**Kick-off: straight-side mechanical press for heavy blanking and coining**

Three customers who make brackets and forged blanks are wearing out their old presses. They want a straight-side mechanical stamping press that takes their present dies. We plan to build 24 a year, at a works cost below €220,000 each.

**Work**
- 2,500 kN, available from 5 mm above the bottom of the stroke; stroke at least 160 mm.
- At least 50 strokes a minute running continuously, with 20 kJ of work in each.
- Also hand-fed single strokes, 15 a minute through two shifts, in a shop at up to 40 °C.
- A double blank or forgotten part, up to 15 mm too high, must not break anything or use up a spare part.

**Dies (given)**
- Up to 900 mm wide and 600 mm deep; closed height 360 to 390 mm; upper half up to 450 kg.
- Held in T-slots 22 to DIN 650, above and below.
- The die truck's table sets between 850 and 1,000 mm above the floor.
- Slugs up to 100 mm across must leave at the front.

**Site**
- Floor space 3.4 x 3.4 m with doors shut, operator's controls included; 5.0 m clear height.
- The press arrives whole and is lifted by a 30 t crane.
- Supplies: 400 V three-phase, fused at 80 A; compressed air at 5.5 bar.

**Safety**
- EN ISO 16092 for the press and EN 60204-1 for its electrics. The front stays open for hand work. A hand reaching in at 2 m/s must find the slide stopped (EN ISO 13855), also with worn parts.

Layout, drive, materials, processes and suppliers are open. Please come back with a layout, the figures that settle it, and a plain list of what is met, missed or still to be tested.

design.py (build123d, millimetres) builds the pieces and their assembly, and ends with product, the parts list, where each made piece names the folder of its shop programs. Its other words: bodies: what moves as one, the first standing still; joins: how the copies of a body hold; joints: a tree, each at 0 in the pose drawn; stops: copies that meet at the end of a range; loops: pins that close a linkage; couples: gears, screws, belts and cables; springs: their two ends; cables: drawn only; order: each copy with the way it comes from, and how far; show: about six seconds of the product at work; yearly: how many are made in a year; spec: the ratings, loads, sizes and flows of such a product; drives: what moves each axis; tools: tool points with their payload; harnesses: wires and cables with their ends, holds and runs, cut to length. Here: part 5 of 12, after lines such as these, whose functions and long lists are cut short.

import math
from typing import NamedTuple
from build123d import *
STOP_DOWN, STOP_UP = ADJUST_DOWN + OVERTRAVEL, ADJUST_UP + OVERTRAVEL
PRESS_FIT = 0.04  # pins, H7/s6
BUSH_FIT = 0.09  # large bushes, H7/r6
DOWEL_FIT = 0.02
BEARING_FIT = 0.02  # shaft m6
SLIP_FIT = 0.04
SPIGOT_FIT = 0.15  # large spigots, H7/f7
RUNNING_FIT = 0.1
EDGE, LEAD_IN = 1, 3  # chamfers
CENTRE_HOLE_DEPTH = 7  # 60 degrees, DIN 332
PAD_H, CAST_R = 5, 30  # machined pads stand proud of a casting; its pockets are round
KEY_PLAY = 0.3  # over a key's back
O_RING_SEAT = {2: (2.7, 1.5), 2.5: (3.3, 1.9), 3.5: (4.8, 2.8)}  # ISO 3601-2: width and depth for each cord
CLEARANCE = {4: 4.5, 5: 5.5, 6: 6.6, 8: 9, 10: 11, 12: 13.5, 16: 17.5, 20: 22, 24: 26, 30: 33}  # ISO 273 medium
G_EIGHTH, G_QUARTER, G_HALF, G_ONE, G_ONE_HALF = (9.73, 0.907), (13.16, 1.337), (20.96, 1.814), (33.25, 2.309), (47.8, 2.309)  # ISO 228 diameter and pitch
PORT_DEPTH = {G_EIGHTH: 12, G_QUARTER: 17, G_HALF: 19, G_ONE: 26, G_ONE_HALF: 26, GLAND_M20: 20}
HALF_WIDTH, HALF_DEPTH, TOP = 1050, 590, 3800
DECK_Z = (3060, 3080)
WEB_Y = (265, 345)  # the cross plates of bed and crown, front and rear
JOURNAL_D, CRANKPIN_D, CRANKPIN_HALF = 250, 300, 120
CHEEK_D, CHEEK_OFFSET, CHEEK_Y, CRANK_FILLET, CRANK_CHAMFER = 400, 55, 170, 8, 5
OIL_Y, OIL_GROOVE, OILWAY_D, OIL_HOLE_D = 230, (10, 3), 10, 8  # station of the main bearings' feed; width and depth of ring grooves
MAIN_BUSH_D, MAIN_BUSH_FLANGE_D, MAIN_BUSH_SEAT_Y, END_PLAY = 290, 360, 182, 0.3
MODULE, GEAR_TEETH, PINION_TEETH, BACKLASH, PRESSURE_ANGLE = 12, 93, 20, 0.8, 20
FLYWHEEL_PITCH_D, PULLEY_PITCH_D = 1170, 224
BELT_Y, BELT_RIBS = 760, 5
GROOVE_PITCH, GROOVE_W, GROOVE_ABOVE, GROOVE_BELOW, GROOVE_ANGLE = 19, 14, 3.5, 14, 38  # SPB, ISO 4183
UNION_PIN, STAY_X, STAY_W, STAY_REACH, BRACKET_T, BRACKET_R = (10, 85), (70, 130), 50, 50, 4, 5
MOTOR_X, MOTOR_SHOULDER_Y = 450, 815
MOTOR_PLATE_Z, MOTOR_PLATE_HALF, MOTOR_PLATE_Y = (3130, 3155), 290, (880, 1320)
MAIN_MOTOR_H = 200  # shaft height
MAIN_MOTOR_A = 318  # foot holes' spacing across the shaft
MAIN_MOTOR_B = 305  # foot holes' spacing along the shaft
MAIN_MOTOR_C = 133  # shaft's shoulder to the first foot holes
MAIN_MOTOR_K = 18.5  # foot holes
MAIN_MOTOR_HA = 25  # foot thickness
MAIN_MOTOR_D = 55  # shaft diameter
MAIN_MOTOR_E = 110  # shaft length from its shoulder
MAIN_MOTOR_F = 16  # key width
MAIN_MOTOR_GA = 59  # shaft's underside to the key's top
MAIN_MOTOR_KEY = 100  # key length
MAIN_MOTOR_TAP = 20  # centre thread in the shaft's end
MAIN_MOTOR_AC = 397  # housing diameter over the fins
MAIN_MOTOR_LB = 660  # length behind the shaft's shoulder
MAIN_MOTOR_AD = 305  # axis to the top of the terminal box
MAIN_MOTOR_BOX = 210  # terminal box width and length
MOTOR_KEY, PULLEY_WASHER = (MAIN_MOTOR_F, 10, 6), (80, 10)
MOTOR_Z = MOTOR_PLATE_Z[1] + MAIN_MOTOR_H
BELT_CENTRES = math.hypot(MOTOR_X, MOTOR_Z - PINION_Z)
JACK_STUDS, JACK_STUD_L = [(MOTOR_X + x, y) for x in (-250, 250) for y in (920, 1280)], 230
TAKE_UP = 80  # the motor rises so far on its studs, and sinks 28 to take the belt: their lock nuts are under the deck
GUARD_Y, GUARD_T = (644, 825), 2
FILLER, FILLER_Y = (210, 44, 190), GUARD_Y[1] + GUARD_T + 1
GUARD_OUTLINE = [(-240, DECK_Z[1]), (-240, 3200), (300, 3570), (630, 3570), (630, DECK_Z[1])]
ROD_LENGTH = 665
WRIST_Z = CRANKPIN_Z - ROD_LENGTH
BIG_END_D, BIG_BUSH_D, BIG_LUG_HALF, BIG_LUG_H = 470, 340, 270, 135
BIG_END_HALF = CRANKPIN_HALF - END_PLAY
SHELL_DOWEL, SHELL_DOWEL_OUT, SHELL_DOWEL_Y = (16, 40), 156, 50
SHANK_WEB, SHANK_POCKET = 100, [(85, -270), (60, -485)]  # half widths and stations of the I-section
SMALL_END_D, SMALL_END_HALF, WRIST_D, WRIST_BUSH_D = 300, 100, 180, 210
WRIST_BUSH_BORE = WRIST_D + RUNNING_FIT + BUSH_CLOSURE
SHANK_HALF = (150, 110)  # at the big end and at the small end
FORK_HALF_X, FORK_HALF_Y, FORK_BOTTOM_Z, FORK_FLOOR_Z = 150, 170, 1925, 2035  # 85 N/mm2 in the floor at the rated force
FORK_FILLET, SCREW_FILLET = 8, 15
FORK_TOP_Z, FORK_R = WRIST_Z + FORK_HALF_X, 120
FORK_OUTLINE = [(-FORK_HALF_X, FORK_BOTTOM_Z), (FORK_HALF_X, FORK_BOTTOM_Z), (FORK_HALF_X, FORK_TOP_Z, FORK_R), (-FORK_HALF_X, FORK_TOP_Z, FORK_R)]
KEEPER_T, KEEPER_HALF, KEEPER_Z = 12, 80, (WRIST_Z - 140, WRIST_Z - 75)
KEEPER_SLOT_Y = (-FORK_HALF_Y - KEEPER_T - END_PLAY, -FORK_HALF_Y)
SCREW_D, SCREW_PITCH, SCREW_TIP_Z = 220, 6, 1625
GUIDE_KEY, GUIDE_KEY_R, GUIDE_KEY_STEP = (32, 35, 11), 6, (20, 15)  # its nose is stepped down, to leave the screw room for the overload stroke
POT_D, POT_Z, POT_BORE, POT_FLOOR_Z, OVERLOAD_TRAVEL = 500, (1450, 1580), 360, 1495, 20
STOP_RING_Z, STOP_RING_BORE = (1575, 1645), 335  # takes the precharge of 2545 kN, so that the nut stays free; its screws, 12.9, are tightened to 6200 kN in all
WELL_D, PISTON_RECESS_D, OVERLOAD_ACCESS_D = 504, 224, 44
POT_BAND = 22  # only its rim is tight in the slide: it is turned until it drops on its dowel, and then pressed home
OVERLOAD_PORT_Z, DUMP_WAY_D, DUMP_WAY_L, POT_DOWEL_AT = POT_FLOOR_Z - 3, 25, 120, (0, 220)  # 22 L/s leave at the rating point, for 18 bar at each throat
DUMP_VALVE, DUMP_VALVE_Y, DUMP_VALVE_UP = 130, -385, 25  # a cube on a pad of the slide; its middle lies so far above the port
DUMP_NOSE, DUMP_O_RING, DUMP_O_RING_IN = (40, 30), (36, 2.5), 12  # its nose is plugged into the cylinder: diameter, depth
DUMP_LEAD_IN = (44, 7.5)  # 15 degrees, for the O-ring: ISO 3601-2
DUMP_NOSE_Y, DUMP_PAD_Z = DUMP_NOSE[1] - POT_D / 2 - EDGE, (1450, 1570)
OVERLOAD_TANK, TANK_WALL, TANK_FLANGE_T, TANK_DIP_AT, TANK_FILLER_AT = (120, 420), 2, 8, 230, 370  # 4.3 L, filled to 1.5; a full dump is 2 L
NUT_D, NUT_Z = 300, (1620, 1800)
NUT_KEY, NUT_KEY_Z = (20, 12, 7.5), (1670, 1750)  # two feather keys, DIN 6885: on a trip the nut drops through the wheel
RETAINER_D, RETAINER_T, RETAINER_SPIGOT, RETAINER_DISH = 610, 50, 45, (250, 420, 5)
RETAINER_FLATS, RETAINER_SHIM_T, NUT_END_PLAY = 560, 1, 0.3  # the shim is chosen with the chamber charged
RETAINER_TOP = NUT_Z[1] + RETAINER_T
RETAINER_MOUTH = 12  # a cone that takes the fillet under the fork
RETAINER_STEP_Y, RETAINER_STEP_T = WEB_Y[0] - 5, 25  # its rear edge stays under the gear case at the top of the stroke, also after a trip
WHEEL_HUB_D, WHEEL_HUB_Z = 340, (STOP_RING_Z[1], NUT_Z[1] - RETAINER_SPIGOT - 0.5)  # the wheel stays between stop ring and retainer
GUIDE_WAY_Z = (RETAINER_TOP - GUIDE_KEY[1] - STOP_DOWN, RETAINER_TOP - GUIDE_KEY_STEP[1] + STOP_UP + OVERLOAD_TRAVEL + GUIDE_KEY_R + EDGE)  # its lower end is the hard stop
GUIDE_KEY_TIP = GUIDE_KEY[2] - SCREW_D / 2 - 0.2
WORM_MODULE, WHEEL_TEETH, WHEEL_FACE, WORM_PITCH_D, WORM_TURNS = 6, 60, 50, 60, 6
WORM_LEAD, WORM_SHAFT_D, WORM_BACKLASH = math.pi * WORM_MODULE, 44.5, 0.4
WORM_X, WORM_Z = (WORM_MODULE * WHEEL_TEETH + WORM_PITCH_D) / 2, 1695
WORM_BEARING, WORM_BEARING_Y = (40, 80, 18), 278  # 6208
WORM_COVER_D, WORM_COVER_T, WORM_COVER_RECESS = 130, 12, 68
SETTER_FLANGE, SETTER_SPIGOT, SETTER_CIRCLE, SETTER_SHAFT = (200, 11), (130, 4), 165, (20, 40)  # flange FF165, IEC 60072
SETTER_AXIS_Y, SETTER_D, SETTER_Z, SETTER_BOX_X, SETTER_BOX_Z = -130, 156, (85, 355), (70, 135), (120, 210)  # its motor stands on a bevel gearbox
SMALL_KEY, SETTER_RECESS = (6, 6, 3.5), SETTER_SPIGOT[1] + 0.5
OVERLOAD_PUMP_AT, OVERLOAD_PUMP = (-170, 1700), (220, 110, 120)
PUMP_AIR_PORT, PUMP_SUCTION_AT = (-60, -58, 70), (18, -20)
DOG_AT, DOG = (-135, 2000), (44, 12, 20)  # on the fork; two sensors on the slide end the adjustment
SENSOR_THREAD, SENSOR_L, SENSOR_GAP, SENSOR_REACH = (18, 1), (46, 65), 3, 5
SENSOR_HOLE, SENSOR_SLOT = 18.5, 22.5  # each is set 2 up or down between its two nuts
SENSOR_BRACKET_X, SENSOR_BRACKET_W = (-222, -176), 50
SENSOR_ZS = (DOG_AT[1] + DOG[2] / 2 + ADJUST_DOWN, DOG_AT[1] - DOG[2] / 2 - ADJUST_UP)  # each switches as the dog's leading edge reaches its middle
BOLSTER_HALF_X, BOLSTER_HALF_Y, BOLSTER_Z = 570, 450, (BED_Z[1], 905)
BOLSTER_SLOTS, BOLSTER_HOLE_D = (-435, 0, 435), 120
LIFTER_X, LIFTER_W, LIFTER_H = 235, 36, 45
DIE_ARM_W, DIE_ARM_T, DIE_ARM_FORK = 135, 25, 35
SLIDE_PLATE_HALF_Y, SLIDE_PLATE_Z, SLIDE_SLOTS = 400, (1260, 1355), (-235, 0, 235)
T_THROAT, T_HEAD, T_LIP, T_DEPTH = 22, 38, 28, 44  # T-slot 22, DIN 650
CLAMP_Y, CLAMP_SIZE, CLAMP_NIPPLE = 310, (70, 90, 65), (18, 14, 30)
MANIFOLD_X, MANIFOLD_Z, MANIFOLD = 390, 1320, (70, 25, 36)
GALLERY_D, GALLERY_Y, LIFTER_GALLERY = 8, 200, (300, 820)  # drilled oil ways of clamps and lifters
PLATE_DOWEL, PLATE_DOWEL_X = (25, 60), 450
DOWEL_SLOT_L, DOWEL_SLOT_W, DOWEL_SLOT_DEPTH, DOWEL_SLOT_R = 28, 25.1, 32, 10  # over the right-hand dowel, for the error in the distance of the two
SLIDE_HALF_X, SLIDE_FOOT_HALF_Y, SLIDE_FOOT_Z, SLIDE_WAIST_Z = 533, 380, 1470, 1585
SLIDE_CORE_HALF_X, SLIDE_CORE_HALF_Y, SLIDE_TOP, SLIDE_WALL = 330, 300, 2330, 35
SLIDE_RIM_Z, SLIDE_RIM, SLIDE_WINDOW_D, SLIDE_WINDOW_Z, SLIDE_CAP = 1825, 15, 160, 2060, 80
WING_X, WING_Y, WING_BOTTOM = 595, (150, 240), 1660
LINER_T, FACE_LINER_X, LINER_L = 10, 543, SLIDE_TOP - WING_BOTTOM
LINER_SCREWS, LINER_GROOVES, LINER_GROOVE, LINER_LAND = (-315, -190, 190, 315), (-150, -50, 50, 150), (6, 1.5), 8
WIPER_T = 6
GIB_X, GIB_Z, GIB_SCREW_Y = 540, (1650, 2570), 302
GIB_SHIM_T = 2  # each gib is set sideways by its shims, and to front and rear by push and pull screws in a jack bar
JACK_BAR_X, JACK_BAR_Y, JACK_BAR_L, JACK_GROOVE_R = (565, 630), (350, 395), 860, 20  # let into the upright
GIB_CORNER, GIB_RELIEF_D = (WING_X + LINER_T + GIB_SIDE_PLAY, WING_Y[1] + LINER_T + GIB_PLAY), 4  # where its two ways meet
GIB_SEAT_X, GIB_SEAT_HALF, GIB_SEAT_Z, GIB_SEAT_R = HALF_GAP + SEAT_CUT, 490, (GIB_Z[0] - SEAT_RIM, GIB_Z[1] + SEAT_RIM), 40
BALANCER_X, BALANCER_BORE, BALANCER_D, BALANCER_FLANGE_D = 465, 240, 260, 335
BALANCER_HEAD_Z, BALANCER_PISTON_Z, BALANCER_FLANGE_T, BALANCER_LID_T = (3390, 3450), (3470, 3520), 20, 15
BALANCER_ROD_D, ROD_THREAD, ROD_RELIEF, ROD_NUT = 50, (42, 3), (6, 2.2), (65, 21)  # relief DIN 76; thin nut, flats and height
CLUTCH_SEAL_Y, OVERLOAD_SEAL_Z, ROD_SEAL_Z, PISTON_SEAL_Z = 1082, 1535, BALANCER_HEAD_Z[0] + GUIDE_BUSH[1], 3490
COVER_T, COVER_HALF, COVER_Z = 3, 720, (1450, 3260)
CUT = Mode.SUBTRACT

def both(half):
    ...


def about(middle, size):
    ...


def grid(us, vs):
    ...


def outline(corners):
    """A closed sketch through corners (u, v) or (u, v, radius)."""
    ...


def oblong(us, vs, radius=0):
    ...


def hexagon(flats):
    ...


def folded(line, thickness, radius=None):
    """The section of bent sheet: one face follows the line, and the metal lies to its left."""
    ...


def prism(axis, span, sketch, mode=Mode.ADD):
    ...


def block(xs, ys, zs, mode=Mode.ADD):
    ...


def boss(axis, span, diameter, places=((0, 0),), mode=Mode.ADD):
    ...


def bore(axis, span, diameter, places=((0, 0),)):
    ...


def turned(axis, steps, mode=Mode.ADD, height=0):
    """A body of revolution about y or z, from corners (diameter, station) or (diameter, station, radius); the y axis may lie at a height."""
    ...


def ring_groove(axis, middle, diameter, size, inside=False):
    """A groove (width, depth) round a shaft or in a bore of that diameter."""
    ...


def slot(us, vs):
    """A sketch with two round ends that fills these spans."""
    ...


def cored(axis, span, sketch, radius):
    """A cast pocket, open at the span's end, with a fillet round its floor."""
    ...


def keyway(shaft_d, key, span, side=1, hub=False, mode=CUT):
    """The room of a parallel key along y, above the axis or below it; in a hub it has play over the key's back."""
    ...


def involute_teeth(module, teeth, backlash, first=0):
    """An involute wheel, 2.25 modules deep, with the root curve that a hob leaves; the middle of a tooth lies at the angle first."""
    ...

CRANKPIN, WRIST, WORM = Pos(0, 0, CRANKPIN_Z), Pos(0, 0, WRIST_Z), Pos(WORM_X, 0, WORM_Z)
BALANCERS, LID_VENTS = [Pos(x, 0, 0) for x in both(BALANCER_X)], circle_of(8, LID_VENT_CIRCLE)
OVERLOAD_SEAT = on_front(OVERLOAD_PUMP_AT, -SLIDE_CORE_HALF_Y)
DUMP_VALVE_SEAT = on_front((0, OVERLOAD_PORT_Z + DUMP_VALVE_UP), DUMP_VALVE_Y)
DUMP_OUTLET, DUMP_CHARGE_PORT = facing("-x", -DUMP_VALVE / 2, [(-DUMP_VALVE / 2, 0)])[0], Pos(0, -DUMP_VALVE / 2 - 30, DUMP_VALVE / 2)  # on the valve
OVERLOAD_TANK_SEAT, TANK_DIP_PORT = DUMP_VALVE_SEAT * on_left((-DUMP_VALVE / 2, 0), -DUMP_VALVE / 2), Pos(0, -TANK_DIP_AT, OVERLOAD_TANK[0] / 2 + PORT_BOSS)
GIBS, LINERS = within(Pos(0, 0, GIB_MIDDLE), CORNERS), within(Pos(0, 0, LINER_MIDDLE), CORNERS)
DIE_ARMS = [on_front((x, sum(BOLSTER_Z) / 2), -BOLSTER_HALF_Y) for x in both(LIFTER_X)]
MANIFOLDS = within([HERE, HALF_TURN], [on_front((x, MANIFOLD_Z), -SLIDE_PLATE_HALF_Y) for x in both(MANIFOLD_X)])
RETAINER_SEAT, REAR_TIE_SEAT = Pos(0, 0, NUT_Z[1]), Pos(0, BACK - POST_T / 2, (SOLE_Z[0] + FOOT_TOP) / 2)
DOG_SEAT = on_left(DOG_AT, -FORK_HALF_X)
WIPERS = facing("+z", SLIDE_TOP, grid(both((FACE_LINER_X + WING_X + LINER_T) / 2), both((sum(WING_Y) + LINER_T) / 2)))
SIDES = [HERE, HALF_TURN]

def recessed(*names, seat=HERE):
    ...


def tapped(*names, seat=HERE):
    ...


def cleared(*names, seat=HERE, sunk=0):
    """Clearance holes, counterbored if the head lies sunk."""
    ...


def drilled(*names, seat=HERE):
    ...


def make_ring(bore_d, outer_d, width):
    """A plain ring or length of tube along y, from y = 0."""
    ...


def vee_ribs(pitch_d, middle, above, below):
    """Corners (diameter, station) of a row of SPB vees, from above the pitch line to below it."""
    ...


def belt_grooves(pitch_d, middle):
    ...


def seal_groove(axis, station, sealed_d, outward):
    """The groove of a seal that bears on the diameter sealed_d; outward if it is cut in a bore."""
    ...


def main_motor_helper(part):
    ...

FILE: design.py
def make_main_motor_housing():
    front, back = -0.14 * MAIN_MOTOR_AC, -MAIN_MOTOR_LB + 0.4 * MAIN_MOTOR_AC  # the finned part
    with BuildPart() as housing:
        with Locations((0, 0, front)):
            Cylinder(MAIN_MOTOR_AC * 0.44, front - back, align=(Align.CENTER, Align.CENTER, Align.MAX))
            Cylinder(MAIN_MOTOR_AC * 0.48, MAIN_MOTOR_AC * 0.12, align=(Align.CENTER, Align.CENTER, Align.MAX))  # front shield
            Cylinder(MAIN_MOTOR_AC * 0.46, MAIN_MOTOR_AC * 0.09, align=(Align.CENTER, Align.CENTER, Align.MIN))
            Cylinder(MAIN_MOTOR_AC * 0.2, -front - 1, align=(Align.CENTER, Align.CENTER, Align.MIN))  # bearing seat
        long = MAIN_MOTOR_B + 3 * MAIN_MOTOR_K
        with Locations((0, -MAIN_MOTOR_H, -MAIN_MOTOR_C - MAIN_MOTOR_B / 2)):
            with Locations((MAIN_MOTOR_A / 2 + 1.4 * MAIN_MOTOR_K, 0, 0)):
                Box(MAIN_MOTOR_A / 2 + 1.4 * MAIN_MOTOR_K - 0.26 * MAIN_MOTOR_AC, MAIN_MOTOR_HA, long, align=(Align.MAX, Align.MIN, Align.CENTER))  # feet
            with Locations((-MAIN_MOTOR_A / 2 - 1.4 * MAIN_MOTOR_K, 0, 0)):
                Box(MAIN_MOTOR_A / 2 + 1.4 * MAIN_MOTOR_K - 0.26 * MAIN_MOTOR_AC, MAIN_MOTOR_HA, long, align=(Align.MIN, Align.MIN, Align.CENTER))
            with Locations((0.3 * MAIN_MOTOR_AC, 0, 0), (-0.3 * MAIN_MOTOR_AC, 0, 0)):
                Box(0.08 * MAIN_MOTOR_AC, MAIN_MOTOR_H - 0.25 * MAIN_MOTOR_AC, long, align=(Align.CENTER, Align.MIN, Align.CENTER))
        with Locations(*[Location((x, -MAIN_MOTOR_H, z), (90, 0, 0)) for x in (-MAIN_MOTOR_A / 2, MAIN_MOTOR_A / 2) for z in (-MAIN_MOTOR_C, -MAIN_MOTOR_C - MAIN_MOTOR_B)]):
            Cylinder(MAIN_MOTOR_K / 2, 3 * MAIN_MOTOR_HA, mode=Mode.SUBTRACT)
        with Locations((0, MAIN_MOTOR_AD - 1, front - MAIN_MOTOR_BOX * 0.62)):
            Box(MAIN_MOTOR_BOX, MAIN_MOTOR_AD - MAIN_MOTOR_AC * 0.4, MAIN_MOTOR_BOX, align=(Align.CENTER, Align.MAX, Align.CENTER))  # terminal box
        with Locations((0, MAIN_MOTOR_AD - 4, front - MAIN_MOTOR_BOX * 0.62)):
            Box(MAIN_MOTOR_BOX + 4, 8, MAIN_MOTOR_BOX + 4)  # its lid
            with GridLocations(MAIN_MOTOR_BOX - 10, 0.1, 2, 1):
                with Locations((0, 4, MAIN_MOTOR_BOX / 2 - 5), (0, 4, 5 - MAIN_MOTOR_BOX / 2)):
                    Box(6, 2, 6, mode=Mode.SUBTRACT)  # screws, sunk
        with Locations(Location((MAIN_MOTOR_BOX / 2, (MAIN_MOTOR_AD + MAIN_MOTOR_AC / 2) / 2 - 4, front - MAIN_MOTOR_BOX * 0.62), (0, 90, 0))):
            Cylinder(MAIN_MOTOR_AD * 0.08, 6)  # cable entry, plugged
        Cylinder(MAIN_MOTOR_D / 2 + 0.1, 3 * MAIN_MOTOR_LB, mode=Mode.SUBTRACT)
        with Locations((0, 0, (front + back) / 2)):
            Cylinder(0.22 * MAIN_MOTOR_AC + 0.5, (front - back) / 2 + 6, mode=Mode.SUBTRACT)  # the rotor's room
        with BuildSketch(Plane.XY.offset(front)):
            with PolarLocations(MAIN_MOTOR_AC * 0.45, 36):
                Rectangle(MAIN_MOTOR_AC * 0.1, MAIN_MOTOR_AC * 0.018)
        extrude(amount=back - front)  # cooling fins
    return main_motor_helper(housing.part)


def make_main_motor_cowl():
    with BuildPart() as cowl:
        with Locations((0, 0, -MAIN_MOTOR_LB)):
            Cylinder(MAIN_MOTOR_AC / 2, MAIN_MOTOR_AC * 0.4, align=(Align.CENTER, Align.CENTER, Align.MIN))
        fillet(cowl.edges().group_by(Axis.Z)[0], MAIN_MOTOR_AC * 0.05)
        with Locations((0, 0, 3 - MAIN_MOTOR_LB)):
            Cylinder(MAIN_MOTOR_AC * 0.47, MAIN_MOTOR_AC, align=(Align.CENTER, Align.CENTER, Align.MIN), mode=Mode.SUBTRACT)
        with BuildSketch(Plane.XY.offset(-MAIN_MOTOR_LB)):
            for k in (0.36, 0.3, 0.24, 0.18, 0.12):
                Circle(MAIN_MOTOR_AC * (k + 0.018))
                Circle(MAIN_MOTOR_AC * (k - 0.018), mode=Mode.SUBTRACT)
            with PolarLocations(0, 3):
                Rectangle(MAIN_MOTOR_AC, MAIN_MOTOR_AC * 0.04, mode=Mode.SUBTRACT)  # spokes
        extrude(amount=4, mode=Mode.SUBTRACT)  # air grille
    return main_motor_helper(cowl.part)


def make_main_motor_shaft():
    with BuildPart() as shaft:
        with Locations((0, 0, MAIN_MOTOR_E)):
            Cylinder(MAIN_MOTOR_D / 2, MAIN_MOTOR_E + MAIN_MOTOR_LB - 0.1 * MAIN_MOTOR_AC, align=(Align.CENTER, Align.CENTER, Align.MAX))
        chamfer(shaft.edges().group_by(Axis.Z)[-1], MAIN_MOTOR_D * 0.05)
        with Locations((0, MAIN_MOTOR_GA - MAIN_MOTOR_D / 2, MAIN_MOTOR_E / 2)):
            Box(MAIN_MOTOR_F, MAIN_MOTOR_D / 2, MAIN_MOTOR_KEY, align=(Align.CENTER, Align.MAX, Align.CENTER))  # key
        with Locations((0, 0, MAIN_MOTOR_E)):
            Cylinder(MAIN_MOTOR_TAP / 2, 4 * MAIN_MOTOR_TAP, mode=Mode.SUBTRACT)
        with Locations((0, 0, 0.13 * MAIN_MOTOR_AC - MAIN_MOTOR_LB / 2)):
            Cylinder(0.22 * MAIN_MOTOR_AC, MAIN_MOTOR_LB / 2 - 0.27 * MAIN_MOTOR_AC)  # rotor
        with Locations((0, 0, -MAIN_MOTOR_LB + 0.2 * MAIN_MOTOR_AC)):
            Cylinder(MAIN_MOTOR_AC * 0.1, MAIN_MOTOR_AC * 0.16)  # fan
            with PolarLocations(MAIN_MOTOR_AC * 0.22, 7):
                Box(MAIN_MOTOR_AC * 0.28, 3, MAIN_MOTOR_AC * 0.16)
    return main_motor_helper(shaft.part)


def make_motor_pulley():
    span = (-MAIN_MOTOR_E, 0)
    with BuildPart() as pulley:
        boss("y", span, PULLEY_PITCH_D + 2 * GROOVE_ABOVE)
        bore("y", span, MAIN_MOTOR_D)
        belt_grooves(PULLEY_PITCH_D, BELT_Y - MOTOR_SHOULDER_Y)
        keyway(MAIN_MOTOR_D, MOTOR_KEY, span, hub=True)
    return pulley.part


def make_pulley_washer():
    return make_ring(CLEARANCE[20], *PULLEY_WASHER)


def make_belt():
    """A banded SPB belt about the flywheel's axis, with the motor's axis on +x."""
    large, small = FLYWHEEL_PITCH_D / 2, PULLEY_PITCH_D / 2
    slope = math.asin((large - small) / BELT_CENTRES)
    out, motor = Vector(math.sin(slope), 0, math.cos(slope)), Vector(BELT_CENTRES, 0, 0)
    under = Vector(out.X, 0, -out.Z)
    ribs = [(d / 2, y) for d, y in vee_ribs(0, 0, GROOVE_ABOVE + 1, 9.5)]
    with BuildPart() as belt:
        with BuildLine() as pitch_line:
            Line(out * large, motor + out * small)
            ThreePointArc(motor + out * small, motor + Vector(small, 0, 0), motor + under * small)
            Line(motor + under * small, under * large)
            ThreePointArc(under * large, (-large, 0, 0), out * large)
        section = outline([(GROOVE_ABOVE + 4, ribs[0][1]), *ribs, (GROOVE_ABOVE + 4, ribs[-1][1])])
        sweep(Plane(out * large, x_dir=out, z_dir=(out.Z, 0, -out.X)) * section, path=pitch_line.wire())
    return belt.part


def make_motor_plate():
    with BuildPart() as plate:
        prism("z", MOTOR_PLATE_Z, oblong(about(MOTOR_X, 2 * MOTOR_PLATE_HALF), MOTOR_PLATE_Y, 20))
        bore("z", MOTOR_PLATE_Z, CLEARANCE[24], JACK_STUDS)
        tapped("Motor bolt")
    return plate.part


def make_belt_guard():
    (left, deck), (right, _) = GUARD_OUTLINE[0], GUARD_OUTLINE[-1]
    with BuildPart() as guard:
        prism("y", GUARD_Y, folded([(left - 44, deck), *GUARD_OUTLINE, (right + 44, deck)], GUARD_T))
        cleared("Belt guard screw")
    return guard.part


def make_belt_guard_back():
    span = (GUARD_Y[1], GUARD_Y[1] + GUARD_T)
    with BuildPart() as back:
        with BuildSketch() as face:
            add(outline(GUARD_OUTLINE[::-1]))
            offset(amount=GUARD_T)
        prism("y", span, face.sketch)
        block(both(HALF_WIDTH), span, DECK_Z, CUT)
        prism("y", span, oblong(about(MOTOR_X, 170), (DECK_Z[0] - 100, MOTOR_Z + TAKE_UP + 85), 80), CUT)
    return back.part


def make_belt_guard_filler():
    """Stands on the deck and shuts the slot by which the guard drops over the motor's shaft."""
    width, foot, height = FILLER
    with BuildPart() as filler:
        prism("x", about(MOTOR_X, width), folded([(FILLER_Y, DECK_Z[1] + height), (FILLER_Y, DECK_Z[1]), (FILLER_Y + foot, DECK_Z[1])], COVER_T))
        cleared("Filler screw")
    return filler.part


# ======== Connecting rod, adjusting screw and overload cylinder ========

def big_end_half(side, stock):
    """The half of the big end above (1) or below (-1) its split, with stock on cheeks and split."""
    span = both(BIG_END_HALF + stock)
    with BuildSketch() as eye:
        Circle(BIG_END_D / 2)
        RectangleRounded(2 * BIG_LUG_HALF, 2 * BIG_LUG_H, 15)
        fillet([v for v in eye.vertices() if math.isclose(abs(v.Y), BIG_LUG_H) and abs(v.X) < BIG_END_D / 2], 10)
    prism("y", span, eye.sketch)
    block(both(BIG_END_D), span, (-side * stock, -side * BIG_END_D), CUT)


def shell_seat(side):
    bore("y", both(CRANKPIN_HALF), BIG_BUSH_D)
    bore("z", (0, side * (SHELL_DOWEL_OUT + SHELL_DOWEL[1])), SHELL_DOWEL[0] - DOWEL_FIT, [(0, side * SHELL_DOWEL_Y)])


def rod_casting(stock=0):
    half = SMALL_END_HALF - PAD_H
    pocket = outline([(x, z, CAST_R) for x, z in SHANK_POCKET] + [(-x, z, CAST_R) for x, z in SHANK_POCKET[::-1]])
    with BuildPart() as casting:
        big_end_half(-1, stock)
        prism("y", both(half), outline([(-SHANK_HALF[0], -BIG_LUG_H), (-SHANK_HALF[1], -ROD_LENGTH), (SHANK_HALF[1], -ROD_LENGTH), (SHANK_HALF[0], -BIG_LUG_H)]))
        boss("y", both(SMALL_END_HALF + stock), SMALL_END_D, [(0, -ROD_LENGTH)])
        for side in both(1):
            cored("y", (side * SHANK_WEB / 2, side * half), pocket, 20)
    return casting.part


def cap_casting(stock=0):
    with BuildPart() as casting:
        big_end_half(1, stock)
    return casting.part


def make_connecting_rod():
    with BuildPart() as rod:
        add(rod_casting())
        shell_seat(-1)
        bore("y", both(SMALL_END_HALF), WRIST_BUSH_D, [(0, -ROD_LENGTH)])
        tapped("Rod bolt", seat=CRANKPIN)
        drilled("Rod oilway", "Rod dowel seat", seat=CRANKPIN)
    return rod.part


def make_rod_cap():
    with BuildPart() as cap:
        add(cap_casting())
        shell_seat(1)
        cleared("Rod bolt", seat=CRANKPIN, sunk=20)
        drilled("Cap dowel seat", "Cap eye", seat=CRANKPIN)
    return cap.part


def make_big_end_shell():
    with BuildPart() as shell:
        boss("y", both(BIG_END_HALF), BIG_BUSH_D + PRESS_FIT)
        bore("y", both(BIG_END_HALF), CRANKPIN_D)
        chamfer(shell.edges().filter_by(GeomType.CIRCLE).group_by(SortBy.RADIUS)[0], CRANK_FILLET)
        ring_groove("y", 0, CRANKPIN_D, OIL_GROOVE, inside=True)
        bore("z", (0, BIG_BUSH_D), SHELL_DOWEL[0], [(0, SHELL_DOWEL_Y)])
        bore("z", (0, BIG_BUSH_D), OIL_HOLE_D)
        block(both(BIG_BUSH_D), both(CRANKPIN_HALF), (-BIG_BUSH_D, 0), CUT)
    return shell.part


def make_wrist_bush():
    span, inside = both(SMALL_END_HALF), WRIST_BUSH_BORE
    with BuildPart() as bush:
        boss("y", span, WRIST_BUSH_D + BUSH_FIT)
        bore("y", span, inside)
        chamfer(bush.edges().filter_by(GeomType.CIRCLE), 2 * EDGE)
        ring_groove("y", 0, inside, OIL_GROOVE, inside=True)
        drilled("Rod oilway", seat=WRIST)
    return bush.part


def make_wrist_pin():
    with BuildPart() as pin:
        boss("y", (-FORK_HALF_Y - 2 * KEEPER_T, FORK_HALF_Y), WRIST_D - SLIP_FIT)
        chamfer(pin.edges().filter_by(GeomType.CIRCLE), LEAD_IN)
        block(both(WRIST_D), KEEPER_SLOT_Y, (-WRIST_D, KEEPER_Z[1] - WRIST_Z), CUT)
        drilled("Wrist pin eye", seat=WRIST)
    return pin.part


def make_keeper_plate():  # DIN 15058
    with BuildPart() as keeper:
        block(both(KEEPER_HALF), (-FORK_HALF_Y - KEEPER_T, -FORK_HALF_Y), [z - WRIST_Z for z in KEEPER_Z])
        cleared("Keeper bolt", seat=WRIST)
    return keeper.part


def make_adjusting_screw():
    with BuildPart() as screw:
        prism("y", both(FORK_HALF_Y), outline(FORK_OUTLINE))
        prism("x", both(FORK_HALF_X), oblong(both(SMALL_END_HALF + END_PLAY), (FORK_FLOOR_Z, FORK_TOP_Z + 2 * FORK_FILLET), FORK_FILLET), CUT)
        bore("y", both(FORK_HALF_Y), WRIST_D, [(0, WRIST_Z)])
        turned("z", [(0, SCREW_TIP_Z), (SCREW_D - 10, SCREW_TIP_Z), (SCREW_D, SCREW_TIP_Z + 5), (SCREW_D, FORK_BOTTOM_Z, SCREW_FILLET),
                     (SCREW_D + 3 * SCREW_FILLET, FORK_BOTTOM_Z), (SCREW_D + 3 * SCREW_FILLET, FORK_BOTTOM_Z + EDGE), (0, FORK_BOTTOM_Z + EDGE)])
        prism("y", (-SCREW_D / 2, GUIDE_KEY[2] - SCREW_D / 2), oblong(both((GUIDE_KEY[0] + RUNNING_FIT) / 2), GUIDE_WAY_Z, GUIDE_KEY_R), CUT)
        tapped("Keeper bolt", "Dog screw")
    return screw.part


def make_guide_key():
    (width, height, _), (step_l, step_h) = GUIDE_KEY, GUIDE_KEY_STEP
    with BuildPart() as key:
        block(both(width / 2), (5 - RETAINER_FLATS / 2, GUIDE_KEY_TIP), (RETAINER_T - height, RETAINER_T))
        chamfer(key.edges().filter_by(Axis.Y).group_by(Axis.Z)[0], GUIDE_KEY_R)
        block(both(width), (GUIDE_KEY_TIP - step_l, 0), (RETAINER_T - step_h, RETAINER_T), CUT)
        cleared("Guide key screw", seat=RETAINER_SEAT)
    return key.part


def make_nut_key():
    """On the nut's +x side."""
    width, height, depth = NUT_KEY
    with BuildPart() as key:
        prism("x", (NUT_D / 2 - depth, NUT_D / 2 - depth + height), slot(both(width / 2), NUT_KEY_Z))
    return key.part


def make_worm_wheel_nut():
    with BuildPart() as nut:
        boss("z", NUT_Z, NUT_D - SPIGOT_FIT)
        chamfer(nut.edges().filter_by(GeomType.CIRCLE).sort_by(Axis.Z)[-1], LEAD_IN)
        bore("z", NUT_Z, SCREW_D)
        for side in SIDES:
            add(side * make_nut_key(), mode=CUT)
    return nut.part


def wheel_keyways():
    """The spans along x and y of both keyways, across the wheel's bore."""
    width, height, depth = NUT_KEY
    return both(NUT_D / 2 - depth + height + KEY_PLAY), both((width + RUNNING_FIT) / 2)


def make_worm_wheel():
    twist = math.degrees(2 * WHEEL_FACE / (WORM_PITCH_D * WHEEL_TEETH))  # the teeth lean by the worm's lead angle
    bottom, top = WHEEL_HUB_Z
    with BuildPart() as wheel:
        teeth = Pos(0, 0, WORM_Z - WHEEL_FACE / 2) * involute_teeth(WORM_MODULE, WHEEL_TEETH, WORM_BACKLASH, first=180 / WHEEL_TEETH - twist / 2)
        add(Solid.extrude_linear_with_rotation(teeth, (0, 0, WORM_Z - WHEEL_FACE / 2), (0, 0, WHEEL_FACE), twist))
        boss("z", WHEEL_HUB_Z, WHEEL_HUB_D)
        turned("z", [(0, bottom), (NUT_D, bottom), (NUT_D, top - LEAD_IN), (NUT_D + 2 * LEAD_IN, top), (0, top)], CUT)
        block(*wheel_keyways(), WHEEL_HUB_Z, CUT)
    return wheel.part


def worm_gap(radius):
    """Half the width of the worm's groove at a radius."""
    return (WORM_LEAD + WORM_BACKLASH) / 4 + (radius - WORM_PITCH_D / 2) * math.tan(math.radians(PRESSURE_ANGLE))


def make_worm():
    """Along z; one right-hand start."""
    pitch, tip, root = WORM_PITCH_D / 2, WORM_PITCH_D / 2 + WORM_MODULE, WORM_PITCH_D / 2 - 1.25 * WORM_MODULE
    end = WORM_BEARING_Y + WORM_BEARING[2]
    with BuildPart() as gap:
        section = outline([(r, side * worm_gap(r)) for r, side in ((root, -1), (tip + 1, -1), (tip + 1, 1), (root, 1))])
        sweep(Plane.XZ * section, path=Edge.make_helix(WORM_LEAD, WORM_LEAD, pitch), is_frenet=True)
    with BuildPart() as worm:
        boss("z", both(WORM_TURNS * WORM_LEAD / 2), 2 * tip)
        for turn in range(-WORM_TURNS // 2 - 1, WORM_TURNS // 2 + 1):
            add(Pos(0, 0, turn * WORM_LEAD) * gap.part, mode=CUT)
        boss("z", both(WORM_BEARING_Y), WORM_SHAFT_D)
        boss("z", both(end), WORM_BEARING[0] + BEARING_FIT)
        turned("z", [(0, end - CENTRE_HOLE_DEPTH), (2 * CENTRE_HOLE_DEPTH * math.tan(math.radians(30)), end), (0, end)], CUT)
        socket = (-end, SETTER_SHAFT[1] - end)
        bore("z", socket, SETTER_SHAFT[0])
        block(both(SMALL_KEY[0] / 2), (SMALL_KEY[2] - SMALL_KEY[1] - SETTER_SHAFT[0] / 2 - KEY_PLAY, 0), socket, CUT)
    return worm.part


def make_worm_cover():
    with BuildPart() as cover:
        boss("y", (SLIDE_CORE_HALF_Y, SLIDE_CORE_HALF_Y + WORM_COVER_T), WORM_COVER_D)
        chamfer(cover.edges().sort_by(Axis.Y)[-1], EDGE)
        spigot = (WORM_BEARING_Y + WORM_BEARING[2], SLIDE_CORE_HALF_Y)
        boss("y", spigot, WORM_BEARING[1] - RUNNING_FIT)
        bore("y", spigot, WORM_COVER_RECESS)
        cleared("Worm cover screw", seat=WORM)
    return cover.part


def make_setter_motor():
    with BuildPart() as motor:
        boss("z", SETTER_Z, SETTER_D, [(0, SETTER_AXIS_Y)])
        fillet(motor.edges().filter_by(GeomType.CIRCLE), 15)
        prism("x", SETTER_BOX_X, oblong(about(SETTER_AXIS_Y, 90), SETTER_BOX_Z, 8))  # terminal box
        prism("y", about(SETTER_AXIS_Y, 140), oblong(both(62), (-70, SETTER_Z[0] + 15), 15))  # gearbox
        turned("y", [(0, 1), (68, 1), (68, SETTER_SPIGOT[1]), SETTER_SPIGOT, (SETTER_SPIGOT[0], 0), (SETTER_FLANGE[0], 0), (SETTER_FLANGE[0], -SETTER_FLANGE[1]),
                     (110, -SETTER_FLANGE[1]), (110, SETTER_AXIS_Y), (0, SETTER_AXIS_Y)])
        bore("y", (-190, 5), SETTER_SHAFT[0] + 0.1)
        bore("y", (-120.05, -89.95), 101)
        cleared("Setter motor bolt", seat=WORM * Pos(0, -SLIDE_CORE_HALF_Y, 0))
    return motor.part


def make_setter_motor_shaft():
    with BuildPart() as shaft:
        boss("y", (-185, SETTER_SHAFT[1]), SETTER_SHAFT[0])
        boss("y", (-120, -90), 100)  # bevel wheel
        keyway(SETTER_SHAFT[0], SMALL_KEY, (7, SETTER_SHAFT[1] - 3), mode=Mode.ADD)
    return shaft.part


def make_nut_retainer():
    inside, spigot, (dish_in, dish_out, dish) = SCREW_D + RUNNING_FIT, WELL_D - SPIGOT_FIT, RETAINER_DISH
    with BuildPart() as retainer:
        turned("z", [(inside, NUT_END_PLAY), (NUT_D, NUT_END_PLAY), (NUT_D, -RETAINER_SPIGOT), (spigot - LEAD_IN, -RETAINER_SPIGOT), (spigot, LEAD_IN - RETAINER_SPIGOT),
                     (spigot, RETAINER_SHIM_T), (RETAINER_D, RETAINER_SHIM_T), (RETAINER_D, RETAINER_T), (dish_out, RETAINER_T), (dish_out - 2 * dish, RETAINER_T - dish),
                     (dish_in + 2 * dish, RETAINER_T - dish), (dish_in, RETAINER_T), (inside + RETAINER_MOUTH, RETAINER_T), (inside, RETAINER_T - RETAINER_MOUTH)])
        block(both(RETAINER_D), both(RETAINER_FLATS / 2), both(RETAINER_D), Mode.INTERSECT)
        block(both(RETAINER_D), (RETAINER_STEP_Y, RETAINER_D), (RETAINER_STEP_T, RETAINER_T), CUT)
        block(both(GUIDE_KEY[0] / 2), (-RETAINER_D, 0), (RETAINER_T - GUIDE_KEY[1], RETAINER_T), CUT)
        tapped("Guide key screw", "Sensor bracket screw", seat=RETAINER_SEAT)
        cleared("Retainer screw", seat=RETAINER_SEAT, sunk=30)
        drilled("Worm feed", "Retainer eye", seat=RETAINER_SEAT)
    return retainer.part


def make_retainer_shim():
    with BuildPart() as shim:
        boss("z", (0, RETAINER_SHIM_T), RETAINER_D)
        block(both(RETAINER_D), both(RETAINER_FLATS / 2), both(RETAINER_D), Mode.INTERSECT)
        bore("z", (0, RETAINER_SHIM_T), WELL_D + EDGE)
        cleared("Retainer screw", seat=RETAINER_SEAT)
    return shim.part


def dump_port():
    """The corners (diameter, y) of the seat of the dump valve's nose."""
    (mouth_d, lead_in), (seat_d, depth), mouth = DUMP_LEAD_IN, DUMP_NOSE, -POT_D / 2
    return [(mouth_d, mouth), (seat_d, mouth + lead_in), (seat_d, mouth + depth)]


def make_overload_cylinder():
    (bottom, top), loose, tight, port = POT_Z, POT_D - SPIGOT_FIT, POT_D + BUSH_FIT, dump_port()
    with BuildPart() as pot:
        turned("z", [(0, bottom), (loose - 2 * LEAD_IN, bottom), (loose, bottom + LEAD_IN), (loose, top - POT_BAND - 2), (tight, top - POT_BAND), (tight, top), (0, top)])
        turned("z", [(0, POT_FLOOR_Z), (POT_BORE, POT_FLOOR_Z, 5), (POT_BORE, top - LEAD_IN), (POT_BORE + LEAD_IN, top), (0, top)], CUT)
        turned("y", [(0, port[0][1]), *port, (0, port[-1][1])], CUT, OVERLOAD_PORT_Z)
        bore("y", (-POT_D, DUMP_WAY_L - POT_D / 2), DUMP_WAY_D, [(0, OVERLOAD_PORT_Z)])  # runs on as a trough in the floor
        tapped("Stop ring screw")
        drilled("Pot eye", "Pot dowel seat")
    return pot.part


def make_stop_ring():
    """Its spigot centres it in the cylinder and stops the piston; its lip carries the worm wheel."""
    (stop, top), spigot, rim = STOP_RING_Z, POT_BORE - SPIGOT_FIT, POT_D - 2 * EDGE
    with BuildPart() as ring:
        turned("z", [(STOP_RING_BORE, stop), (spigot, stop), (spigot, POT_Z[1]), (rim, POT_Z[1]), (rim, top - EDGE), (rim - 2 * EDGE, top),
                     (NUT_D + 2 * EDGE, top), *grid((NUT_D + 2 * EDGE, STOP_RING_BORE), [NUT_Z[0] + LEAD_IN])])
        cleared("Stop ring screw", sunk=30)
        drilled("Stop ring eye")
    return ring.part


def make_overload_piston():
    with BuildPart() as piston:
        boss("z", (POT_FLOOR_Z + OVERLOAD_TRAVEL, STOP_RING_Z[0]), POT_BORE - RUNNING_FIT)
        chamfer(piston.edges().sort_by(Axis.Z)[0], 2 * LEAD_IN)  # lets the oil under the piston when it is down
        boss("z", (STOP_RING_Z[0], NUT_Z[0]), STOP_RING_BORE - EDGE)
        bore("z", (SCREW_TIP_Z - STOP_UP, NUT_Z[0]), PISTON_RECESS_D)
        seal_groove("z", OVERLOAD_SEAL_Z, POT_BORE, outward=False)
        drilled("Overload piston eye")
    return piston.part


def make_overload_pump():
    width, depth, height = OVERLOAD_PUMP
    with BuildPart() as pump:
        prism("y", (-12, 0), oblong(both(width / 2 + 28), both(height / 2), 8))
        block((0, width / 2), (-depth + 20, 0), both(height / 2 - 15))  # oil pump and pressure switch
        boss("x", (-width / 2, 0), depth - 10, [(-depth / 2 - 3, 0)])  # air motor
        boss("z", (0, PUMP_AIR_PORT[2]), 20, [PUMP_AIR_PORT[:2]])  # push-in air inlet
        bore("z", (20, PUMP_AIR_PORT[2]), 8, [PUMP_AIR_PORT[:2]])
        cleared("Overload pump screw", seat=OVERLOAD_SEAT)
    return pump.part


def make_dump_valve():
    """Its nose opens straight into the chamber; the poppet between inlet and outlet isn't drawn."""
    half, tip, axis = DUMP_VALVE / 2, DUMP_NOSE_Y - DUMP_VALVE_Y, -DUMP_VALVE_UP
    nose, (width, depth) = DUMP_NOSE[0] - SLIP_FIT, O_RING_SEAT[DUMP_O_RING[1]]
    groove = about(tip - DUMP_O_RING_IN, width)
    with BuildPart() as valve:
        block(both(half), (-DUMP_VALVE, 0), both(half))
        turned("y", [(0, 0), (nose, 0), (nose, groove[0]), *grid([DUMP_NOSE[0] - 2 * depth], groove), (nose, groove[1]),
                     (nose, tip - EDGE), (nose - 2 * EDGE, tip), (0, tip)], height=axis)
        prism("y", (-DUMP_VALVE - 15, -DUMP_VALVE), Pos(0, axis) * hexagon(41))  # the pilot's cap
        bore("y", (DUMP_WAY_D - half, tip), DUMP_WAY_D, [(0, axis)])
        with Locations(DUMP_OUTLET):
            bore("z", (-half, 0), DUMP_WAY_D)
        with Locations(DUMP_CHARGE_PORT):
            bore("z", (-PORT_DEPTH[G_QUARTER], 0), G_QUARTER[0])
        recessed("Tank O-ring", seat=DUMP_VALVE_SEAT)
        cleared("Dump valve screw", seat=DUMP_VALVE_SEAT)
        tapped("Overload tank screw", seat=DUMP_VALVE_SEAT)
    return valve.part


def make_overload_tank():
    """Flanged to the dump valve's outlet; the pump draws from it through a dip tube."""
    (diameter, length), top = OVERLOAD_TANK, TANK_DIP_PORT.position.Z
    with BuildPart() as tank:
        prism("y", (-TANK_FLANGE_T, 0), oblong(both(DUMP_VALVE / 2), both(DUMP_VALVE / 2), 8))
        turned("y", [(0, 0), (diameter, 0), (diameter, -length, 4), (0, -length)])
        boss("z", (0, top), 30, grid([0], (-TANK_DIP_AT, -TANK_FILLER_AT)))
        boss("z", (top, top + 20), 45, [(0, -TANK_FILLER_AT)])  # filler cap with breather
        bore("y", (TANK_WALL - length, -TANK_FLANGE_T), diameter - 2 * TANK_WALL)
        bore("y", (-TANK_FLANGE_T, 0), DUMP_WAY_D)
        boss("z", (10 - diameter / 2, top), 10, [(0, -TANK_DIP_AT)])
        bore("z", (10 - diameter / 2, top), 6, [(0, -TANK_DIP_AT)])
        bore("z", (top - PORT_DEPTH[G_EIGHTH], top), G_EIGHTH[0], [(0, -TANK_DIP_AT)])
        cleared("Overload tank screw", seat=OVERLOAD_TANK_SEAT)
    return tank.part


def make_limit_dog():
    with BuildPart() as dog:
        block(both(DOG[0] / 2), (-DOG[1], 0), both(DOG[2] / 2))
        cleared("Dog screw", seat=DOG_SEAT, sunk=DOG[1])
    return dog.part


def make_sensor_bracket():
    toe, heel = SENSOR_BRACKET_X
    with BuildPart() as bracket:
        prism("y", about(DOG_AT[0], SENSOR_BRACKET_W), folded([(toe, RETAINER_TOP), (heel, RETAINER_TOP), (heel, SENSOR_ZS[0] + 28)], BRACKET_T, BRACKET_R))
        for z in SENSOR_ZS:
            prism("x", SENSOR_BRACKET_X, slot(about(DOG_AT[0], SENSOR_HOLE), about(z, SENSOR_SLOT)), CUT)
        cleared("Sensor bracket screw")
    return bracket.part


def make_limit_sensor():
    """Its sensing face lies on z = 0, and its M12 plug points up."""
    with BuildPart() as sensor:
        boss("z", (0, SENSOR_L[0]), SENSOR_THREAD[0])
        boss("z", SENSOR_L, 12)
    return sensor.part


# ======== Slide, gibs, bolster ========

def slide_casting(stock=0):
    """A foot, the well of the connection inside a rim that gathers its oil, and two hollow towers with the guide wings."""
    core, tower, top = SLIDE_CORE_HALF_Y, WING_Y[1] - PAD_H, SLIDE_TOP + stock
    half = [(SLIDE_FOOT_HALF_Y, SLIDE_PLATE_Z[1] - stock), (SLIDE_FOOT_HALF_Y, SLIDE_FOOT_Z, 20), (core, SLIDE_WAIST_Z), (tower, SLIDE_WAIST_Z, CAST_R), (tower, top)]
    with BuildPart() as casting:
        prism("x", both(SLIDE_HALF_X), outline(half + [(-c[0], *c[1:]) for c in half[::-1]]))
        block(both(SLIDE_CORE_HALF_X), both(core), (SLIDE_RIM_Z, top), CUT)
        block(both(SLIDE_CORE_HALF_X), both(core + stock), (SLIDE_FOOT_Z, SLIDE_RIM_Z))
        block(both(DUMP_VALVE / 2), (DUMP_VALVE_Y - stock, -core), DUMP_PAD_Z)
        for side in both(1):
            for way in both(1):
                block((side * SLIDE_HALF_X, side * (WING_X + stock)), (way * WING_Y[0], way * (WING_Y[1] + stock)), (WING_BOTTOM, top))
            pocket = oblong(both(WING_Y[0] - 10), (SLIDE_FOOT_Z - 30, SLIDE_TOP - SLIDE_CAP), CAST_R + 10)
            cored("x", (side * (SLIDE_CORE_HALF_X + SLIDE_WALL), side * SLIDE_HALF_X), pocket, CAST_R)
        bore("x", both(SLIDE_HALF_X), SLIDE_WINDOW_D, [(0, SLIDE_WINDOW_Z)])  # for slings
        prism("z", (NUT_Z[1] + stock, SLIDE_RIM_Z), oblong(both(SLIDE_CORE_HALF_X - SLIDE_RIM - stock), both(core - SLIDE_RIM - stock), 2 * CAST_R), CUT)
        bore("z", (POT_Z[0] + stock, SLIDE_RIM_Z), POT_D - 2 * stock)
    return casting.part


def dowel_slot(face):
    prism("z", (face, face + DOWEL_SLOT_DEPTH), oblong(about(PLATE_DOWEL_X, DOWEL_SLOT_L), both(DOWEL_SLOT_W / 2), DOWEL_SLOT_R), CUT)

def make_slide():
    with BuildPart() as slide:
        add(slide_casting())
        bore("z", (POT_Z[1], NUT_Z[1]), WELL_D)
        bore("y", both(SLIDE_CORE_HALF_Y), WORM_BEARING[1], [(WORM_X, WORM_Z)])
        bore("y", (-SLIDE_CORE_HALF_Y, SETTER_RECESS - SLIDE_CORE_HALF_Y), SETTER_SPIGOT[0], [(WORM_X, WORM_Z)])
        bore("y", (DUMP_VALVE_Y, 0), OVERLOAD_ACCESS_D, [(0, OVERLOAD_PORT_Z)])
        bore("z", (SLIDE_TOP - SLIDE_CAP, SLIDE_TOP), ROD_THREAD[0], grid(both(BALANCER_X), [0]))
        tapped("Slide plate screw", "Retainer screw", "Setter motor bolt", "Worm cover screw", "Overload pump screw", "Side liner screw", "Face liner screw", "Wiper screw",
               "Slide box screw", "Slide clip screw", "Dump valve screw")
        recessed("Worm cover O-ring", "Setter O-ring")
        drilled("Slide dowel seat", "Well dowel seat", "Worm bath drain", "Spout port")
        dowel_slot(SLIDE_PLATE_Z[1])
    return slide.part


def t_slot(x, face, way):
    """The corners of a T-slot 22 to DIN 650, sunk from the face in the direction way along z."""
    half = [(T_THROAT / 2, 0), (T_THROAT / 2, T_LIP), (T_HEAD / 2, T_LIP), (T_HEAD / 2, T_DEPTH)]
    return [(x + u, face + way * v) for u, v in half + [(-u, v) for u, v in half[::-1]]]


def t_slots(places, face, way, half_length):
    for x in places:
        prism("y", both(half_length), outline(t_slot(x, face, way)), CUT)


SLIDE_OILWAYS = ("Slide cross way", "Slide branch", "Second cross way", "Slide gallery", "Second front gallery", "Second rear gallery", "Slide feed", "Second feed", "Second link")


def make_slide_plate():
    with BuildPart() as plate:
        block(both(BOLSTER_HALF_X), both(SLIDE_PLATE_HALF_Y), SLIDE_PLATE_Z)
        t_slots(SLIDE_SLOTS, SLIDE_PLATE_Z[0], 1, SLIDE_PLATE_HALF_Y)
        cleared("Slide plate screw", sunk=30)
        tapped("Manifold screw")
        drilled(*SLIDE_OILWAYS, "Slide plate dowel seat", "Slide plate eye", "Slide front hole")
    return plate.part


def oil_grooves(axis, face, width):
    """A groove that stays over the gib's oil hole through the stroke, and cross grooves that spread the oil."""
    groove, span = LINER_GROOVE[0], (face - LINER_GROOVE[1], face)
    prism(axis, span, oblong(about(sum(width) / 2, groove), both(LINER_GROOVES[-1])), CUT)
    for z in LINER_GROOVES:
        prism(axis, span, slot((width[0] + LINER_LAND, width[1] - LINER_LAND), about(z, groove)), CUT)


def make_side_liner():
    face = WING_X + LINER_T
    with BuildPart() as liner:
        block((WING_X, face), WING_Y, both(LINER_L / 2))
        oil_grooves("x", face, WING_Y)
        cleared("Side liner screw", seat=LINERS[0], sunk=LINER_T)
    return liner.part


def make_face_liner():
    face = WING_Y[1] + LINER_T
    with BuildPart() as liner:
        block((FACE_LINER_X, WING_X), (WING_Y[1], face), both(LINER_L / 2))
        oil_grooves("y", face, (FACE_LINER_X, WING_X))
        cleared("Face liner screw", seat=LINERS[0], sunk=LINER_T)
    return liner.part


def make_way_wiper():
    with BuildPart() as wiper:
        block(both((WING_X + LINER_T - FACE_LINER_X) / 2), both((WING_Y[1] + LINER_T - WING_Y[0]) / 2), (0, WIPER_T))
        chamfer(wiper.edges().group_by(Axis.Z)[0], WIPER_T - 2)  # lips
        cleared("Wiper screw", seat=WIPERS[0])
    return wiper.part


def make_gib():
    (side, face), length, back = GIB_CORNER, both((GIB_Z[1] - GIB_Z[0]) / 2), GIB_SEAT_X - GIB_SHIM_T
    with BuildPart() as gib:
        section = outline([(back, WING_Y[0]), (back, WEB_Y[1]), (GIB_X, WEB_Y[1]), (GIB_X, face), (side, face), (side, WING_Y[0])])
        prism("z", length, section)
        bore("z", length, GIB_RELIEF_D, [GIB_CORNER])
        cleared("Gib screw", seat=GIBS[0], sunk=25)
        tapped("Gib pull screw", seat=GIBS[0])
        drilled("Gib feed", "Gib way", "Gib face outlet", "Gib side outlet", "Gib eye", seat=GIBS[0])
    return gib.part


def make_gib_shim():  # a pack of leaves from 0.05 thick, as one
    with BuildPart() as shim:
        block((GIB_SEAT_X - GIB_SHIM_T, GIB_SEAT_X), (WING_Y[0], WEB_Y[1]), both((GIB_Z[1] - GIB_Z[0]) / 2))
        cleared("Gib screw", seat=GIBS[0])
    return shim.part


def make_jack_bar():
    with BuildPart() as bar:
        block(JACK_BAR_X, JACK_BAR_Y, both(JACK_BAR_L / 2))
        cleared("Jack bar screw", "Gib pull screw", seat=GIBS[0])
        tapped("Gib push screw", seat=GIBS[0])
    return bar.part


def make_bolster():
    with BuildPart() as bolster:
        block(both(BOLSTER_HALF_X), both(BOLSTER_HALF_Y), BOLSTER_Z)
        t_slots(BOLSTER_SLOTS, BOLSTER_Z[1], -1, BOLSTER_HALF_Y)
        for x in both(LIFTER_X):
            block(about(x, LIFTER_W), both(BOLSTER_HALF_Y), (BOLSTER_Z[1] - LIFTER_H, BOLSTER_Z[1]), CUT)
        bore("z", BOLSTER_Z, BOLSTER_HOLE_D)  # drops slugs onto the chute
        drilled("Bolster gallery", "Bolster cross way", "Bolster feed", "Lifter cross way", "Lifter feed", "Lifter outlet", "Bolster dowel seat", "Bolster eye",
                "Bolster front hole")
        dowel_slot(BOLSTER_Z[0])
        cleared("Bolster screw", sunk=40)
        tapped("Die arm screw", "Die lifter screw")
    return bolster.part


def make_die_lifter():
    with BuildPart() as rail:
        block(both(LIFTER_W / 2 - 0.2), both(BOLSTER_HALF_Y - 2), (-LIFTER_H, -4))
        boss("x", both(10), 30, [(y, -15.5) for y in range(-360, 361, 90)])
        bore("z", (-LIFTER_H, 10 - LIFTER_H), 6, [(0, LIFTER_GALLERY[0])])  # oil inlet, with its own O-ring
        cleared("Die lifter screw", seat=Pos(LIFTER_X, 0, BOLSTER_Z[1]), sunk=20)
    return rail.part


def make_die_arm_block():
    half = (BOLSTER_Z[1] - BOLSTER_Z[0]) / 2 - 1
    with BuildPart() as hook:
        block(both(DIE_ARM_W / 2), (-DIE_ARM_T, 0), both(half))
        prism("y", (-DIE_ARM_T, 0), oblong(both(18), (half - DIE_ARM_FORK, half + 20), 10), CUT)
        prism("y", (-DIE_ARM_T, 0), oblong(both(20), (8, 32), 10), CUT)
        cleared("Die arm screw", seat=DIE_ARMS[0])
    return hook.part


def make_die_clamp():
    width, length, height = CLAMP_SIZE
    with BuildPart() as clamp:
        prism("x", both(width / 2), outline([(-length / 2, 0), (length / 4, 0), (length / 4, 35), (length / 2, 35), (length / 2, height, 12), (-length / 2, height, 8)]))
        block(both(T_THROAT / 2 - 0.2), (-length / 2, length / 4), (-T_LIP, 0))
        block(both(T_HEAD / 2 - 1.5), (-length / 2, length / 4), (2 - T_DEPTH, -T_LIP))
        boss("y", (-length / 2 - CLAMP_NIPPLE[1], 0), CLAMP_NIPPLE[0], [(0, CLAMP_NIPPLE[2])])
    return clamp.part


def make_clamp_manifold():
    with BuildPart() as manifold:
        block(both(MANIFOLD[0] / 2), (-MANIFOLD[1], 0), both(MANIFOLD[2] / 2))
        bore("y", (-MANIFOLD[1] / 2 - 3, 0), 6)
        bore("z", (-MANIFOLD[2] / 2, 0), 4, [(0, -MANIFOLD[1] / 2)])
        recessed("Manifold O-ring", seat=MANIFOLDS[0])
        cleared("Manifold screw", seat=MANIFOLDS[0])
    return manifold.part


# ======== Balancers ========

def make_balancer_barrel():
    span = (BALANCER_HEAD_Z[1], TOP + BALANCER_FLANGE_T)
    with BuildPart() as barrel:
        boss("z", span, BALANCER_D)
        bore("z", span, BALANCER_BORE)
        chamfer(barrel.edges().group_by(Axis.Z)[-1].sort_by(SortBy.RADIUS)[0], LEAD_IN)
    return barrel.part


def make_balancer_flange():
    span = (TOP, TOP + BALANCER_FLANGE_T)
    with BuildPart() as flange:
        boss("z", span, BALANCER_FLANGE_D)
        bore("z", span, BALANCER_D + RUNNING_FIT)
        cleared("Balancer screw", seat=BALANCERS[0])
    return flange.part
